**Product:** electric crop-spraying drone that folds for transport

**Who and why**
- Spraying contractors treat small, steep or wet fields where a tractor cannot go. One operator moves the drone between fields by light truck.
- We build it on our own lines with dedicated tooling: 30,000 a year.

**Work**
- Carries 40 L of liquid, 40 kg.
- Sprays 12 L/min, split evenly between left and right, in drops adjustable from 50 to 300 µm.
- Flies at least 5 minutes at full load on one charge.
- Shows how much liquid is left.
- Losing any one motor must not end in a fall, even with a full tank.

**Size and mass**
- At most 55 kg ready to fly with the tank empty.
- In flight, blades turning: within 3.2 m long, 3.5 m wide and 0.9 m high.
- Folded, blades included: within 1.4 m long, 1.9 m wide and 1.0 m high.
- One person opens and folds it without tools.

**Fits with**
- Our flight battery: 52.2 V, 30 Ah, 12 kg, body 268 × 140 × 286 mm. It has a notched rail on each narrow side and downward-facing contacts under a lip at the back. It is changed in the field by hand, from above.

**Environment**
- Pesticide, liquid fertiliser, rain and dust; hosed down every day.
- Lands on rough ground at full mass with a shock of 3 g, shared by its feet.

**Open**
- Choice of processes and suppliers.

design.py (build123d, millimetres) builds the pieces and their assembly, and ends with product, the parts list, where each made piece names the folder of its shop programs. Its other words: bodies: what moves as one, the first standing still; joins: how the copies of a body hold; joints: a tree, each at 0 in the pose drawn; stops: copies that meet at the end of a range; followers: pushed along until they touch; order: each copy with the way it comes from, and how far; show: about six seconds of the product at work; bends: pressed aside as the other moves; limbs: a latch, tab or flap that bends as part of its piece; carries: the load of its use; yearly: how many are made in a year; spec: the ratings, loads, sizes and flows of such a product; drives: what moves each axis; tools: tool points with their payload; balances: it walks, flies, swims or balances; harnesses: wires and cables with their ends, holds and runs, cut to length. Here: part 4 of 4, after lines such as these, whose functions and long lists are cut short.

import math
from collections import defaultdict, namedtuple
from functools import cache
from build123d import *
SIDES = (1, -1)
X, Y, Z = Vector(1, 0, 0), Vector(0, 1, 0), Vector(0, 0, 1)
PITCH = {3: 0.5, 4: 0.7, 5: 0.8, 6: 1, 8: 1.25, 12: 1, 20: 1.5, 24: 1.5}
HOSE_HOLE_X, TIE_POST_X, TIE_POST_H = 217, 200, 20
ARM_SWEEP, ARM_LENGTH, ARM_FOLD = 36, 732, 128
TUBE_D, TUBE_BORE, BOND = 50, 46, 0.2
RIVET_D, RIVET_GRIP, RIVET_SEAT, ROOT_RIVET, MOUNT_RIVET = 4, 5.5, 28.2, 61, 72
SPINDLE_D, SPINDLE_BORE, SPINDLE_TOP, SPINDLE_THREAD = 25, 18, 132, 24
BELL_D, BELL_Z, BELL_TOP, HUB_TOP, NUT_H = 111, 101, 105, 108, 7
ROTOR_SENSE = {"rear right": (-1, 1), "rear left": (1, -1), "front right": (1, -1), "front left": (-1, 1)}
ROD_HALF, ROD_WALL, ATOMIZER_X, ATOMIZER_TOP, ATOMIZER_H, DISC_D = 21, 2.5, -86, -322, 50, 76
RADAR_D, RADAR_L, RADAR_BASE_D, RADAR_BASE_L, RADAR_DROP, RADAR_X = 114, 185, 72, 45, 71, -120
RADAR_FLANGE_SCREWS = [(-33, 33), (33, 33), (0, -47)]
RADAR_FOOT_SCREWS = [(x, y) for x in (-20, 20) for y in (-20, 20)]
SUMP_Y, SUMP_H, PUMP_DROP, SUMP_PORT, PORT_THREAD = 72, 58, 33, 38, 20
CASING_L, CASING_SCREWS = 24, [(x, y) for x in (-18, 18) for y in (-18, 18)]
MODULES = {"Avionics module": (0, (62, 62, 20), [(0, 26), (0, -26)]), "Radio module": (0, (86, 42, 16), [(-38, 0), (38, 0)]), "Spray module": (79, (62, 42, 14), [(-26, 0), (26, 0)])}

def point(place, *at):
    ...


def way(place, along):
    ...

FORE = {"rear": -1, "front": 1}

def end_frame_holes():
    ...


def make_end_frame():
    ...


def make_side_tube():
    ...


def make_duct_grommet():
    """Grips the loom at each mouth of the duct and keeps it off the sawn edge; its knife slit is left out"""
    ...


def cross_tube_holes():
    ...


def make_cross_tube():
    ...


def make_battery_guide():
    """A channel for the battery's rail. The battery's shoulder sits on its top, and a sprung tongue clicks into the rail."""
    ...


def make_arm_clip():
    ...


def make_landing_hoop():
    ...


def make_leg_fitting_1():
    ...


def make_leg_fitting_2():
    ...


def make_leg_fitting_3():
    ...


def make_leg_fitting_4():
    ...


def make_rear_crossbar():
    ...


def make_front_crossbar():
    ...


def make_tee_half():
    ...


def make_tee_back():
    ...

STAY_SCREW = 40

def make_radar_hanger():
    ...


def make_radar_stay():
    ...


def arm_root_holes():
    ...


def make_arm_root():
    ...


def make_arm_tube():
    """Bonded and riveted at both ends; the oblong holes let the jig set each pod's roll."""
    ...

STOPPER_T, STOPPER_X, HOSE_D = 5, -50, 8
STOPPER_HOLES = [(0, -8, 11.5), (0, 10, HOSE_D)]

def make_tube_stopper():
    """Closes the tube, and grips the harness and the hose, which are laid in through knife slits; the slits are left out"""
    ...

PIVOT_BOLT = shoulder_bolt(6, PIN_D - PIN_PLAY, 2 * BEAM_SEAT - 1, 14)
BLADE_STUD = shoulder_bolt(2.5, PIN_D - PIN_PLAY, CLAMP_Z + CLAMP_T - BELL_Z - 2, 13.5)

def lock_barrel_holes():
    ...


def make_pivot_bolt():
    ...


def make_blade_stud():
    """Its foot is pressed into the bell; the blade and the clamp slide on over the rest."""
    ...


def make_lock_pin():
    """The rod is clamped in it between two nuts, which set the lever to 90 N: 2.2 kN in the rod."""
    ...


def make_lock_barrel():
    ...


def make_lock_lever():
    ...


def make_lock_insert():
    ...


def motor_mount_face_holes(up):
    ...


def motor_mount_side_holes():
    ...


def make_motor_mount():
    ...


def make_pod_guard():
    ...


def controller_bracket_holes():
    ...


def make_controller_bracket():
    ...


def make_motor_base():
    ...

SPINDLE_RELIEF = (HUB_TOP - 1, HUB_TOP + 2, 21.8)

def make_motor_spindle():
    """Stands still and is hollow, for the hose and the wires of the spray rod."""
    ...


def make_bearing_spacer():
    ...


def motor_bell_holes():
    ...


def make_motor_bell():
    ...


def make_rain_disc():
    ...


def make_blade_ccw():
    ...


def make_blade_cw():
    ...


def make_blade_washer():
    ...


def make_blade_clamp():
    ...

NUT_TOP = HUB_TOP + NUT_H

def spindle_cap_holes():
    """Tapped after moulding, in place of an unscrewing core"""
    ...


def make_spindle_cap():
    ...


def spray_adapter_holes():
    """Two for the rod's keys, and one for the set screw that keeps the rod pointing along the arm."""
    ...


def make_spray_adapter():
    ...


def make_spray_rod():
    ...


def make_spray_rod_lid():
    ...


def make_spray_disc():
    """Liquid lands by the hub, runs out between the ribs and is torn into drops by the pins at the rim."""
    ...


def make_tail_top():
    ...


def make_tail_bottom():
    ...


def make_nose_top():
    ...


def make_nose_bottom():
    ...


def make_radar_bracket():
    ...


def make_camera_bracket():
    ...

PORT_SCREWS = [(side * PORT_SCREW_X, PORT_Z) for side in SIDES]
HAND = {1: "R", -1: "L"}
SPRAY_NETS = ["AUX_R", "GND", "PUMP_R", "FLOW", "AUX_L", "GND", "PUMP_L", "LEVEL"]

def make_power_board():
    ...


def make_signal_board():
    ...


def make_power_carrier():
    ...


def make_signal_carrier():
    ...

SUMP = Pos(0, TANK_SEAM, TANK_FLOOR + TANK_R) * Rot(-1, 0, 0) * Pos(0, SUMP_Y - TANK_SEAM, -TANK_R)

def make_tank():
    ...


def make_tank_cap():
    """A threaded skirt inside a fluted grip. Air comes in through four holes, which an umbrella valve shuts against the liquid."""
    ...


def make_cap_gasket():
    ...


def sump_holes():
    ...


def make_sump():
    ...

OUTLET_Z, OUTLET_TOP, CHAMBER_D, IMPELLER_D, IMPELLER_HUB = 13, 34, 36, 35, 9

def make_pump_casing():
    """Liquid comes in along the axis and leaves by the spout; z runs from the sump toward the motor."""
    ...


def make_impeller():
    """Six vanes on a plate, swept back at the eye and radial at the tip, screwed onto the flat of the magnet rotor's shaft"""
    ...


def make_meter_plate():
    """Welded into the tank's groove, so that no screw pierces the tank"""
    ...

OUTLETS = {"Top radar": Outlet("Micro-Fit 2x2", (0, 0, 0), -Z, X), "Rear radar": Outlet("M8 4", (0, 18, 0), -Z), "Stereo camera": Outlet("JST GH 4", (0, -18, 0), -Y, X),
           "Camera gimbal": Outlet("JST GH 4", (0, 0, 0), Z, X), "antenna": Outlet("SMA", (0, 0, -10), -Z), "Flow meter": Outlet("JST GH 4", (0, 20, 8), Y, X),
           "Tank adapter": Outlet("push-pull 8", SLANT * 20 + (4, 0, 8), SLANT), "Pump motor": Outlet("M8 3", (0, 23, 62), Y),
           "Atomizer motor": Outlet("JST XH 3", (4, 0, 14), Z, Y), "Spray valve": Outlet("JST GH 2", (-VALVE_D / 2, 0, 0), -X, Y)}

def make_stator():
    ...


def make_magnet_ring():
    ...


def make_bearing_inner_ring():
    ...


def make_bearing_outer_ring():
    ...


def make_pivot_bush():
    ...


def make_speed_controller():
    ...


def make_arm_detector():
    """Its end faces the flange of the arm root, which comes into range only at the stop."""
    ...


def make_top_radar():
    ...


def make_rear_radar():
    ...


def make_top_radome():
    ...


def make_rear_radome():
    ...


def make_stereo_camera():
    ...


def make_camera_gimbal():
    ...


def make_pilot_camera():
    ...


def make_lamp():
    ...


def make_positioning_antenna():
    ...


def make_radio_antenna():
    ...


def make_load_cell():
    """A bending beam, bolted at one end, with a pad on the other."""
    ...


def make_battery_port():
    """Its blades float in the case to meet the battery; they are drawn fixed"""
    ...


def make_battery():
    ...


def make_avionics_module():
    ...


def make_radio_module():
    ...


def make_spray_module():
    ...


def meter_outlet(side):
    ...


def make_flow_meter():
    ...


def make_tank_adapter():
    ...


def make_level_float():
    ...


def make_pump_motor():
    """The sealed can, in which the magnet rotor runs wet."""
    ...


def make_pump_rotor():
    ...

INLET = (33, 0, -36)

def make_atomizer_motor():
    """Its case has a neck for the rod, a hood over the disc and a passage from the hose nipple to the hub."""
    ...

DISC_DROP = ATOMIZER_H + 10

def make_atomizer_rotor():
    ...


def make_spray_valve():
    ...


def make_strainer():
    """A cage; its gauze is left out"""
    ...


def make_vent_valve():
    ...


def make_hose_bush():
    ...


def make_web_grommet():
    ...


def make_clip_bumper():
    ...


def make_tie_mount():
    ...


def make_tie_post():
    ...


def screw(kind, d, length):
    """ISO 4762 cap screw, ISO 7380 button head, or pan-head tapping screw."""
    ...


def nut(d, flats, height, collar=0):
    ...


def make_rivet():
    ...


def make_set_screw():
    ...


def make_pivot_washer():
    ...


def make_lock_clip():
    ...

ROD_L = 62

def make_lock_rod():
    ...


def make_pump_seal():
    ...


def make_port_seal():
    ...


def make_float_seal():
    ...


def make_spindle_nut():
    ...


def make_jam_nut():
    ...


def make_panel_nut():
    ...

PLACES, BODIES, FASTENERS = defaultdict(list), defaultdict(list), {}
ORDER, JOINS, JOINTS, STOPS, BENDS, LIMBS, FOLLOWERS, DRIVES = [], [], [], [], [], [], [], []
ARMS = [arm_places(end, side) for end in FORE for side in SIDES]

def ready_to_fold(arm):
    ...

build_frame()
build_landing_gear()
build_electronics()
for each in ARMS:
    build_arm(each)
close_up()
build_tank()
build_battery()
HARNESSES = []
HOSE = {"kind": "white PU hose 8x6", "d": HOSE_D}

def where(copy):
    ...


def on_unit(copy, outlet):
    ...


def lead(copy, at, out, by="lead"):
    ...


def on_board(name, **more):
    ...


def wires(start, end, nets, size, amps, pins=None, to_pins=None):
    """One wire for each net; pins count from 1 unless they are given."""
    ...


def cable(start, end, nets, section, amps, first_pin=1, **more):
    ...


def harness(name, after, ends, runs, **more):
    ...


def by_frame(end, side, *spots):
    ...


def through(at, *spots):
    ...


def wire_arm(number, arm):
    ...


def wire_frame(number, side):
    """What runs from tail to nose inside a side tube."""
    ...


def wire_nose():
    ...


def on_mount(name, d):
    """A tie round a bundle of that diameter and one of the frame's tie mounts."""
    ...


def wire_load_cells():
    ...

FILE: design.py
def wire_spraying():
    for number, side in enumerate(SIDES, 1):
        arm, hand = ARMS[number - 1], HAND[side]
        harness(f"Pump {hand}", "@filler cap", {"adapter": lead("Tank adapter-1", (side * 23, -11, 10), (side, -1, 0.4)), "pump": on_unit(f"Pump motor-{number}", OUTLETS["Pump motor"]) | {"keyed": "length"}},
                [["adapter", 265, (side * 70, -24, 420), (side * 108, -14, 330), "pump"]], cables=[cable("adapter", "pump", [f"AUX_{hand}", "GND", f"PUMP_{hand}"], 0.34, 2)])
        ends = {"pump": lead(f"Pump casing-{number}", (0, OUTLET_TOP, OUTLET_Z), Y, "fitting"), "meter": lead("Flow meter-1", (side * 13, -28, 11), -Y, "fitting")}
        harness(f"Pump hose {hand}", "@filler cap", ends, [["pump", 170, (side * 40, 6, 264), (side * 16, -7, 315), "meter"]], cables=[HOSE | {"from": "pump", "to": "meter"}])
        ends = {"meter": on_unit("Flow meter-1", meter_outlet(side)) | {"after": "@tank"}, "valve": lead(f"Spray valve-{number}", (0, 0, 20), Z, "fitting")}
        holds = {"cross": on_mount("hose " + hand, HOSE_D),
                 "stopper": {"by": f"Tube stopper-{number}", "at": point(arm.tube, STOPPER_X, *STOPPER_HOLES[1][:2]), "along": way(arm.tube, X)}}
        run = ["meter", 175, (side * 72, -32, 440), (side * 86, -30, 495), "cross", 1020, (side * 192, -60, 520), (side * 208, -130, 575),
               *by_frame("rear", side, (HOSE_HOLE_X, 50, 0), (HOSE_HOLE_X + 2, 18, 0)),
               *through(arm.root, (40, 12, 0), (300, 14, 0), (560, 14, 0)), "stopper", 295, *through(arm.pod, (-8, 0, -6), (3.5, 0, -50), (3.5, 0, -190)), "valve"]
        harness(f"Delivery hose {hand}", f"Pivot bolt-{number}", ends, [run], holds=holds, cables=[HOSE | {"from": "meter", "to": "valve"}])
        ends = {"valve": lead(f"Spray valve-{number}", (0, 0, -38), -Z, "fitting"), "atomizer": lead(f"Atomizer motor-{number}", INLET, X, "fitting")}
        harness(f"Atomizer hose {hand}", f"Spray disc-{number}", ends, [["valve", 84, "atomizer"]], cables=[HOSE | {"from": "valve", "to": "atomizer"}])
    harness("Flow meter", "@filler cap", {"adapter": lead("Tank adapter-1", (0, -15, 8), -Y), "meter": on_unit("Flow meter-1", OUTLETS["Flow meter"])},
            [["adapter", 34.5, "meter"]], wires=wires("adapter", "meter", ["+12V", "GND", "FLOW_R", "FLOW_L"], "AWG26", 0.1))
    harness("Level float", "@filler cap", {"adapter": lead("Tank adapter-1", (-12, -15, 16), (0, -1, 0.3)), "float": lead("Level float-1", (0, -13.5, -4.5), -Y)},
            [["adapter", 300, (0, -19, 400), (0, 0, 300), (0, 28, 215), "float"]], cables=[cable("adapter", "float", ["LEVEL", "GND"], 0.14, 0.01, d=3)])
    ends = {"tank": on_unit("Tank adapter-1", OUTLETS["Tank adapter"]) | {"after": "@tank"}, "board": on_board("spray", fitted_in_place=True)}
    holds = {name: on_mount("spray cable " + name, 6.3) for name in FORE}
    run = ["tank", 192, (90, -42, 474), (140, -36, 484), (170, -5, 498), "rear", 127, "front", 345,
           *by_frame("front", 1, (210, 70, 8), (HOSE_HOLE_X, 26, 0), (206, -4, 16), (182, -17, 21), (158, -34, 20), (140, -66, 8), (114, -70, 12)), "board"]
    harness("Spray cable", "@signal board", ends, [run], holds=holds, cables=[cable("board", "tank", SPRAY_NETS, 0.25, 2)])


for count, each in enumerate(SIDES, 1):
    wire_frame(count, each)
for count, each in enumerate(ARMS, 1):
    wire_arm(count, each)
wire_nose()
wire_load_cells()
wire_spraying()

# Pieces


def made(material, finish, *names, **more):
    return {name: {"folder": name.lower().replace(" ", "_"), "material": material, "finish": finish, **more} for name in names}


def bought(what, grams, finish="black plastic", *threads, **more):
    return {"bought": what, "grams": grams, "finish": finish, **({"threads": list(threads)} if threads else {}), **more}


def thread(d, start, end, male=False, pitch=None):
    return {"male": male, "d": d, "pitch": pitch or PITCH[d], "from": Vector(start), "to": Vector(end)}


def tapped(holes):
    return [thread(hole.d, hole.at, Vector(hole.at) + hole.along * hole.depth) for hole in holes if hole.kind == "tap"]


def axial(d, z0, z1, male=False, pitch=None):
    return thread(d, (0, 0, z0), (0, 0, z1), male, pitch)


BLACK, PAINT, GREY, STEEL = "#1c1c1e plastic", "#1a1a1c paint", "#a3adb5 plastic", "stainless steel"
MOTOR = "frameless outrunner motor, stator 100 x 33, 48 rpm/V, 52 V 4000 W peak"
TOP_RADAR, BACK_RADAR = "all-round phased-array radar 12 V 12 W", "backward and downward radar 12 V 4 W"
GIMBAL, PUMP, ATOMIZER = "pilot camera on a tilt gimbal motor 12 V 4 W", "canned magnetic-drive pump motor with driver 52 V 100 W IP67", "sealed atomizer motor with driver 52 V 100 W"
PIECES = {
    **made("aluminium A380", PAINT, "End frame", threads=tapped(end_frame_holes())),
    **made("aluminium A380", PAINT, "Arm root", threads=tapped(arm_root_holes())),
    **made("aluminium A380", PAINT, "Motor mount", threads=tapped(motor_mount_face_holes(1) + motor_mount_face_holes(-1) + motor_mount_side_holes())),
    **made("aluminium A380", PAINT, "Motor bell", threads=tapped(motor_bell_holes())),
    **made("aluminium A380", PAINT, "Motor base", "Blade clamp", "Lock lever", *(f"Leg fitting {k}" for k in (1, 2, 3, 4))),
    **made("aluminium 6061-T6", PAINT, "Side tube", "Landing hoop", "Rear crossbar", "Front crossbar"),
    **made("aluminium 6063-T6", PAINT, "Cross tube", threads=tapped(cross_tube_holes())),
    **made("aluminium 6063-T6", PAINT, "Controller bracket", threads=tapped(controller_bracket_holes())),
    **made("aluminium 6061-T6", PAINT, "Spray adapter", threads=[axial(SPINDLE_THREAD, NUT_TOP, SPINDLE_TOP + 3), *tapped(spray_adapter_holes())]),
    **made("aluminium 7075-T6", "aluminium", "Motor spindle", threads=[axial(SPINDLE_THREAD, SPINDLE_TOP, SPINDLE_RELIEF[1], True)]),
    **made("aluminium 6061-T6", "aluminium", "Bearing spacer"),
    **made("aluminium 5052-H32", PAINT, "Radar bracket", "Camera bracket"),
    **made("bolt steel 23MnB4", "zinc steel", "Pivot bolt", threads=[axial(8, PIVOT_BOLT[-1][1], PIVOT_BOLT[-4][1] - 1.5, True)]),
    **made("bolt steel 23MnB4", "zinc steel", "Blade stud", threads=[axial(8, BLADE_STUD[-1][1], BLADE_STUD[-4][1] - 1.5, True)]),
    **made("bolt steel 23MnB4", "zinc steel", "Lock pin"),
    **made("bolt steel 23MnB4", "zinc steel", "Lock barrel", threads=tapped(lock_barrel_holes())),
    **made("stainless steel 304", STEEL, "Lock insert"),
    **made("PA6-GF30", "#e4e6ee plastic", "Blade CCW", "Blade CW"),
    **made("PA6-GF30", BLACK, "Tee half", "Tee back", "Radar hanger", "Radar stay", "Battery guide", "Arm clip", "Rain disc", "Spray rod", "Spray rod lid"),
    **made("PA6-GF30 V0", BLACK, "Power carrier", "Signal carrier"),
    **made("PA6", BLACK, "Spindle cap", threads=tapped(spindle_cap_holes())),
    **made("PP", "#2a2a2c plastic", "Pod guard"),
    **made("ASA", GREY, "Tail top", "Tail bottom", "Nose top", "Nose bottom"),
    **made("HDPE", "#f0f0ec plastic", "Tank"),  # blown from an even parison, not one that is thickened for the corners
    **made("PP", "#77736a plastic", "Tank cap"),
    **made("HDPE", BLACK, "Sump", threads=tapped(sump_holes())),
    **made("HDPE", BLACK, "Meter plate"),
    **made("PP-GF30", BLACK, "Pump casing"),
    **made("acetal (POM)", BLACK, "Impeller", "Spray disc", "Blade washer"),
    **made("rubber FKM", "black rubber", "Cap gasket"),
    **made("rubber EPDM", "black rubber", "Tube stopper", "Duct grommet"),
    **made("FR4", "black plastic", "Power board", "Signal board"),  # the covers only shed rain; the coating that seals the boards is not drawn
    "Arm tube": bought(f"roll-wrapped carbon fibre tube {TUBE_D} x {TUBE_BORE}", 310, "#2b2b2d plastic", material="carbon fibre"),
    "Stator": bought(MOTOR, 840, "copper"),
    "Magnet ring": bought(MOTOR, 300, PAINT),
    "Bearing inner ring": {"bought": "BEARING 6005"},
    "Bearing outer ring": {"bought": "BEARING 6005"},
    "Spindle nut": bought("thin locknut M24x1.5, 30 across flats", 18, STEEL, axial(SPINDLE_THREAD, 0, NUT_H)),
    "Speed controller": bought("sealed sensorless motor controller 60 V 100 A with isolated signals, phase terminals and position lamp", 300, "#333436 paint"),
    "Pivot bush": bought("flanged plain bush 10 x 12 x 7, PTFE-lined bronze", 3, "bronze"),
    "Arm detector": bought("inductive in-position sensor 12 V, 2 mm on aluminium", 6, BLACK, axial(3, 0, 7)),
    "Tie post": bought("screw-on cable tie stand-off 20 mm with M3 insert", 2, BLACK, axial(3, 0, 7)),
    "Hose bush": bought("EPDM sleeve 17 x 22 x 6", 1, "black rubber", material="rubber EPDM"),
    "Web grommet": bought("grommet 13 x 16 for a 3 mm panel", 1, "black rubber", material="rubber EPDM"),
    "Clip bumper": bought("push-in stem bumper 14 x 8", 2, "black rubber", material="rubber EPDM"),
    "Tie mount": bought("adhesive cable tie mount 16 x 16", 1),
    "Top radar": bought(TOP_RADAR, 520, PAINT, *(thread(4, (x, y, 0), (x, y, 10)) for x, y in RADAR_FOOT_SCREWS)),
    "Top radome": bought(TOP_RADAR, 130, GREY),
    "Rear radar": bought(BACK_RADAR, 420, PAINT, *(thread(4, (x, y, RADAR_BASE_L), (x, y, RADAR_BASE_L + 10)) for x, y in RADAR_FLANGE_SCREWS)),
    "Rear radome": bought(BACK_RADAR, 130, GREY, thread(4, (0, STAY_SCREW, RADAR_L), (0, STAY_SCREW, RADAR_L - 10))),
    "Stereo camera": bought("stereo camera 90 x 106 deg, 12 V 3 W", 130, BLACK, *(thread(4, (side * 22, -8, 13), (side * 22, -8, 5)) for side in SIDES)),
    "Camera gimbal": bought(GIMBAL, 100, BLACK, *(thread(3, (side * 18, 0, 0), (side * 18, 0, -8)) for side in SIDES)),
    "Pilot camera": bought(GIMBAL, 50),
    "Lamp": bought("LED spot lamp 12 V 5 W", 25, "clear", axial(12, 0, -10, True)),
    "Positioning antenna": bought("RTK helix antenna", 25, GREY, axial(12, 0, -10, True)),
    "Radio antenna": bought("2.4 and 5.8 GHz rod antenna", 35, BLACK, axial(12, 0, -10, True)),
    "Load cell": bought("bending-beam load cell 50 kg", 35, "aluminium"),
    "Battery": bought("14S lithium flight battery 52.2 V 30 Ah with switch, fuse, protection board and thermistors", 12000, "#3a3b3c plastic"),
    "Battery port": bought("blade battery connector 60 V 300 A", 70, BLACK, *(thread(3, (x, 0, 0), (x, 0, -9)) for x, _ in PORT_SCREWS)),
    **{name: bought(what, grams, "#55575a paint", *(thread(3, (x, y, 0), (x, y, 10)) for x, y in MODULES[name][2])) for name, what, grams in (
        ("Avionics module", "sealed flight controller with compass and barometer 12 V 10 W", 130), ("Radio module", "sealed radio and RTK receiver 12 V 6 W", 90),
        ("Spray module", "sealed spray and weighing controller 12 V 2 W", 60))},
    "Flow meter": bought("two-channel electromagnetic flow meter 12 V", 90),
    "Tank adapter": bought("potted junction module for pumps and sensors, with a 12 V regulator and a sealed 250 V 5 A socket", 50),
    "Level float": bought("float switch on an M20x1.5 drain plug", 25, BLACK, axial(PORT_THREAD, 0, 12, True)),
    "Pump motor": bought(PUMP, 280, PAINT, *(thread(3, (x, y, 0), (x, y, 9)) for x, y in CASING_SCREWS)),
    "Pump rotor": bought(PUMP, 45, BLACK, axial(3, -8.5, 0)),
    "Pump seal": {"bought": "ORING 37x1.5", "material": "rubber FKM"},
    "Port seal": {"bought": "ORING 18x2.5", "material": "rubber FKM"},
    "Float seal": bought("FKM sealing washer 20 x 27 x 2", 1, "black rubber", material="rubber FKM"),
    "Vent valve": bought("FKM umbrella valve 18 mm", 1, "black rubber", material="rubber FKM"),
    "Strainer": bought("thimble strainer 15 x 17, 50 mesh stainless gauze", 2),
    "Atomizer motor": bought(ATOMIZER, 150, PAINT),
    "Atomizer rotor": bought(ATOMIZER, 70, STEEL, axial(3, 2.5 - DISC_DROP, 11 - DISC_DROP)),
    "Spray valve": bought("solenoid valve 12 V 4 W, 6 mm bore", 70),
    "Rivet": {"bought": f"RIVET {RIVET_D}x{RIVET_GRIP}"},  # a stainless blind rivet
    "Set screw": {"bought": "ISO4026 M4x4"},  # with a brass tip
    "Jam nut": {"bought": "ISO4035 M6"},
    "Panel nut": {"bought": "ISO4035 M12x1"},
    "Pivot washer": {"bought": "ISO7089 M8"},
    "Lock clip": {"bought": "DIN6799 12"},
    "Lock rod": {"bought": f"ROD M6x{ROD_L}"},  # class 10.9, locked in the barrel with compound
    **FASTENERS,  # screws in tapped holes have a thread-locking patch, which is not drawn
}
PIECES["Button screw M3x8"] |= {"material": "stainless steel 316", "finish": "blackened steel"}  # those of the impellers and spray discs stand in the liquid


def at_work(turns):
    """Rotors, pumps and atomizers after so many turns of the rotors."""
    rotors = {f"{arm} {deck} rotor": 360 * turns * sense for arm, senses in ROTOR_SENSE.items() for deck, sense in zip(("upper", "lower"), senses)}
    return rotors | {name: -720 * turns for hand in ("right", "left") for name in (f"rear {hand} atomizer", f"{hand} pump")}


def folding_up(stopped):
    """After the flight: the blades, the levers, the rods, then the front arms and the rear arms."""
    ready = {joint: stopped.get(joint, 0) + value for arm in ARMS for joint, value in ready_to_fold(arm).items()}
    moves = [{joint: value for joint, value in ready.items() if word in joint} for word in ("rotor", "lever", "rod")]
    moves += [{arm.name: ARM_FOLD for arm in ARMS if arm.end == end} for end in ("front", "rear")]
    return [{"move": move, "seconds": seconds} for move, seconds in zip(moves, (0.8, 0.3, 0.3, 1, 1))]


def spray_line(number):
    """From the tank to a pump by its own head, and from there to an atomizer: 6 L/min."""
    casing = where(f"Pump casing-{number}")
    return [{"of": "water", "bar": 0.05, "in": point(SUMP, 0, 14, 10), "out": point(casing, 0, 0, 0), "bore": 6},
            {"of": "water", "bar": 1.3, "in": point(casing, 0, OUTLET_TOP - 6, OUTLET_Z), "out": point(where(f"Atomizer motor-{number}"), 12, 0, 2 - ATOMIZER_H), "bore": 5}]


def copies(name, piece):
    return [at * piece for at in PLACES[name]]


if __name__ == "__main__":
    assembly = Compound(children=[
        *copies("Side tube", make_side_tube()),  # Side tube
        *copies("Cross tube", make_cross_tube()),  # Cross tube
        *copies("Duct grommet", make_duct_grommet()),  # Duct grommet
        *copies("End frame", make_end_frame()),  # End frame
        *copies("Web grommet", make_web_grommet()),  # Web grommet
        *copies("Battery guide", make_battery_guide()),  # Battery guide
        *copies("Arm clip", make_arm_clip()),  # Arm clip
        *copies("Clip bumper", make_clip_bumper()),  # Clip bumper
        *copies("Tie mount", make_tie_mount()),  # Tie mount
        *copies("Load cell", make_load_cell()),  # Load cell
        *copies("Landing hoop", make_landing_hoop()),  # Landing hoop
        *copies("Leg fitting 4", make_leg_fitting_4()),  # Leg fitting 4
        *copies("Leg fitting 1", make_leg_fitting_1()),  # Leg fitting 1
        *copies("Leg fitting 3", make_leg_fitting_3()),  # Leg fitting 3
        *copies("Leg fitting 2", make_leg_fitting_2()),  # Leg fitting 2
        *copies("Rear radar", make_rear_radar()),  # Rear radar
        *copies("Rear radome", make_rear_radome()),  # Rear radome
        *copies("Radar hanger", make_radar_hanger()),  # Radar hanger
        *copies("Radar stay", make_radar_stay()),  # Radar stay
        *copies("Rear crossbar", make_rear_crossbar()),  # Rear crossbar
        *copies("Front crossbar", make_front_crossbar()),  # Front crossbar
        *copies("Tee half", make_tee_half()),  # Tee half
        *copies("Tee back", make_tee_back()),  # Tee back
        *copies("Power board", make_power_board()),  # Power board
        *copies("Battery port", make_battery_port()),  # Battery port
        *copies("Power carrier", make_power_carrier()),  # Power carrier
        *copies("Signal carrier", make_signal_carrier()),  # Signal carrier
        *copies("Signal board", make_signal_board()),  # Signal board
        *copies("Avionics module", make_avionics_module()),  # Avionics module
        *copies("Radio module", make_radio_module()),  # Radio module
        *copies("Spray module", make_spray_module()),  # Spray module
        *copies("Radar bracket", make_radar_bracket()),  # Radar bracket
        *copies("Camera bracket", make_camera_bracket()),  # Camera bracket
        *copies("Top radar", make_top_radar()),  # Top radar
        *copies("Top radome", make_top_radome()),  # Top radome
        *copies("Stereo camera", make_stereo_camera()),  # Stereo camera
        *copies("Camera gimbal", make_camera_gimbal()),  # Camera gimbal
        *copies("Pilot camera", make_pilot_camera()),  # Pilot camera
        *copies("Arm detector", make_arm_detector()),  # Arm detector
        *copies("Tie post", make_tie_post()),  # Tie post
        *copies("Arm tube", make_arm_tube()),  # Arm tube
        *copies("Tube stopper", make_tube_stopper()),  # Tube stopper
        *copies("Arm root", make_arm_root()),  # Arm root
        *copies("Controller bracket", make_controller_bracket()),  # Controller bracket
        *copies("Motor mount", make_motor_mount()),  # Motor mount
        *copies("Rivet", make_rivet()),  # Rivet
        *copies("Hose bush", make_hose_bush()),  # Hose bush
        *copies("Pivot bush", make_pivot_bush()),  # Pivot bush
        *copies("Lock insert", make_lock_insert()),  # Lock insert
        *copies("Speed controller", make_speed_controller()),  # Speed controller
        *copies("Motor base", make_motor_base()),  # Motor base
        *copies("Motor spindle", make_motor_spindle()),  # Motor spindle
        *copies("Stator", make_stator()),  # Stator
        *copies("Motor bell", make_motor_bell()),  # Motor bell
        *copies("Blade stud", make_blade_stud()),  # Blade stud
        *copies("Magnet ring", make_magnet_ring()),  # Magnet ring
        *copies("Bearing inner ring", make_bearing_inner_ring()),  # Bearing inner ring
        *copies("Bearing outer ring", make_bearing_outer_ring()),  # Bearing outer ring
        *copies("Bearing spacer", make_bearing_spacer()),  # Bearing spacer
        *copies("Spindle nut", make_spindle_nut()),  # Spindle nut
        *copies("Rain disc", make_rain_disc()),  # Rain disc
        *copies("Blade washer", make_blade_washer()),  # Blade washer
        *copies("Blade CW", make_blade_cw()),  # Blade CW
        *copies("Blade clamp", make_blade_clamp()),  # Blade clamp
        *copies("Blade CCW", make_blade_ccw()),  # Blade CCW
        *copies("Spindle cap", make_spindle_cap()),  # Spindle cap
        *copies("Spray adapter", make_spray_adapter()),  # Spray adapter
        *copies("Set screw", make_set_screw()),  # Set screw
        *copies("Spray rod", make_spray_rod()),  # Spray rod
        *copies("Spray valve", make_spray_valve()),  # Spray valve
        *copies("Atomizer motor", make_atomizer_motor()),  # Atomizer motor
        *copies("Atomizer rotor", make_atomizer_rotor()),  # Atomizer rotor
        *copies("Spray disc", make_spray_disc()),  # Spray disc
        *copies("Pivot bolt", make_pivot_bolt()),  # Pivot bolt
        *copies("Pivot washer", make_pivot_washer()),  # Pivot washer
        *copies("Lock pin", make_lock_pin()),  # Lock pin
        *copies("Lock clip", make_lock_clip()),  # Lock clip
        *copies("Jam nut", make_jam_nut()),  # Jam nut
        *copies("Lock rod", make_lock_rod()),  # Lock rod
        *copies("Lock lever", make_lock_lever()),  # Lock lever
        *copies("Lock barrel", make_lock_barrel()),  # Lock barrel
        *copies("Pod guard", make_pod_guard()),  # Pod guard
        *copies("Spray rod lid", make_spray_rod_lid()),  # Spray rod lid
        *copies("Tail top", make_tail_top()),  # Tail top
        *copies("Positioning antenna", make_positioning_antenna()),  # Positioning antenna
        *copies("Panel nut", make_panel_nut()),  # Panel nut
        *copies("Tail bottom", make_tail_bottom()),  # Tail bottom
        *copies("Nose bottom", make_nose_bottom()),  # Nose bottom
        *copies("Lamp", make_lamp()),  # Lamp
        *copies("Radio antenna", make_radio_antenna()),  # Radio antenna
        *copies("Nose top", make_nose_top()),  # Nose top
        *copies("Tank", make_tank()),  # Tank
        *copies("Sump", make_sump()),  # Sump
        *copies("Meter plate", make_meter_plate()),  # Meter plate
        *copies("Float seal", make_float_seal()),  # Float seal
        *copies("Level float", make_level_float()),  # Level float
        *copies("Flow meter", make_flow_meter()),  # Flow meter
        *copies("Tank adapter", make_tank_adapter()),  # Tank adapter
        *copies("Pump motor", make_pump_motor()),  # Pump motor
        *copies("Pump rotor", make_pump_rotor()),  # Pump rotor
        *copies("Impeller", make_impeller()),  # Impeller
        *copies("Pump seal", make_pump_seal()),  # Pump seal
        *copies("Pump casing", make_pump_casing()),  # Pump casing
        *copies("Port seal", make_port_seal()),  # Port seal
        *copies("Strainer", make_strainer()),  # Strainer
        *copies("Tank cap", make_tank_cap()),  # Tank cap
        *copies("Cap gasket", make_cap_gasket()),  # Cap gasket
        *copies("Vent valve", make_vent_valve()),  # Vent valve
        *copies("Battery", make_battery()),  # Battery
        *copies("Cap screw M5x45", screw("ISO4762", 5, 45)),  # Cap screw M5x45
        *copies("Lock nut M5", nut(5, 8, 4.7, 1.5)),  # Lock nut M5
        *copies("Cap screw M5x40", screw("ISO4762", 5, 40)),  # Cap screw M5x40
        *copies("Button screw M5x45", screw("ISO7380", 5, 45)),  # Button screw M5x45
        *copies("Cap screw M4x20", screw("ISO4762", 4, 20)),  # Cap screw M4x20
        *copies("Cap screw M5x16", screw("ISO4762", 5, 16)),  # Cap screw M5x16
        *copies("Cap screw M4x12", screw("ISO4762", 4, 12)),  # Cap screw M4x12
        *copies("Cap screw M3x16", screw("ISO4762", 3, 16)),  # Cap screw M3x16
        *copies("Lock nut M3", nut(3, 5.5, 2.4, 1.6)),  # Lock nut M3
        *copies("Cap screw M4x16", screw("ISO4762", 4, 16)),  # Cap screw M4x16
        *copies("Lock nut M4", nut(4, 7, 3.2, 1.8)),  # Lock nut M4
        *copies("Cap screw M4x35", screw("ISO4762", 4, 35)),  # Cap screw M4x35
        *copies("Button screw M3x8", screw("ISO7380", 3, 8)),  # Button screw M3x8
        *copies("Button screw M3x12", screw("ISO7380", 3, 12)),  # Button screw M3x12
        *copies("Tapping screw 2.9x8", screw("TAPPING", 2.9, 8)),  # Tapping screw 2.9x8
        *copies("Button screw M4x10", screw("ISO7380", 4, 10)),  # Button screw M4x10
        *copies("Cap screw M5x12", screw("ISO4762", 5, 12)),  # Cap screw M5x12
        *copies("Lock nut M8", nut(8, 13, 6.8, 2.4)),  # Lock nut M8
        *copies("Lock nut M6", nut(6, 10, 5.2, 1.8)),  # Lock nut M6
        *copies("Tapping screw 3.5x30", screw("TAPPING", 3.5, 30)),  # Tapping screw 3.5x30
        *copies("Tapping screw 3.5x9.5", screw("TAPPING", 3.5, 9.5)),  # Tapping screw 3.5x9.5
        *copies("Cap screw M3x20", screw("ISO4762", 3, 20)),  # Cap screw M3x20
        *copies("Cap screw M3x25", screw("ISO4762", 3, 25)),  # Cap screw M3x25
    ])

product = {
    "name": "Folding coaxial crop-spraying drone, 40 L",
    "yearly": 30000,
    "pieces": PIECES,
    "bodies": BODIES,
    "joins": JOINS,
    "joints": JOINTS,
    "stops": STOPS,
    "bends": BENDS,
    "limbs": LIMBS,
    "followers": FOLLOWERS,
    "drives": DRIVES,
    "balances": True,
    "tools": [{"on": "Tank-1", "at": [0, 105, 530], "payload_kg": 40}],
    "carries": [{"on": ["Tank-1"], "newtons": 400}],
    "harnesses": HARNESSES,
    "order": ORDER,
    "show": [{"move": at_work(3) | {"camera tilt": -60}, "seconds": 3.5, "steady": True}, *folding_up(at_work(3))],
    "spec": {"grams": 50000, "size": [None, None, 820], "volts": 52.2, "watts": 12500,
             "loads": [{"on": "Motor mount-1", "newtons": 470, "way": Z}],  # both rotors of a pod at 4 kW
             "flows": [flow for k in (1, 2) for flow in spray_line(k)]},
}
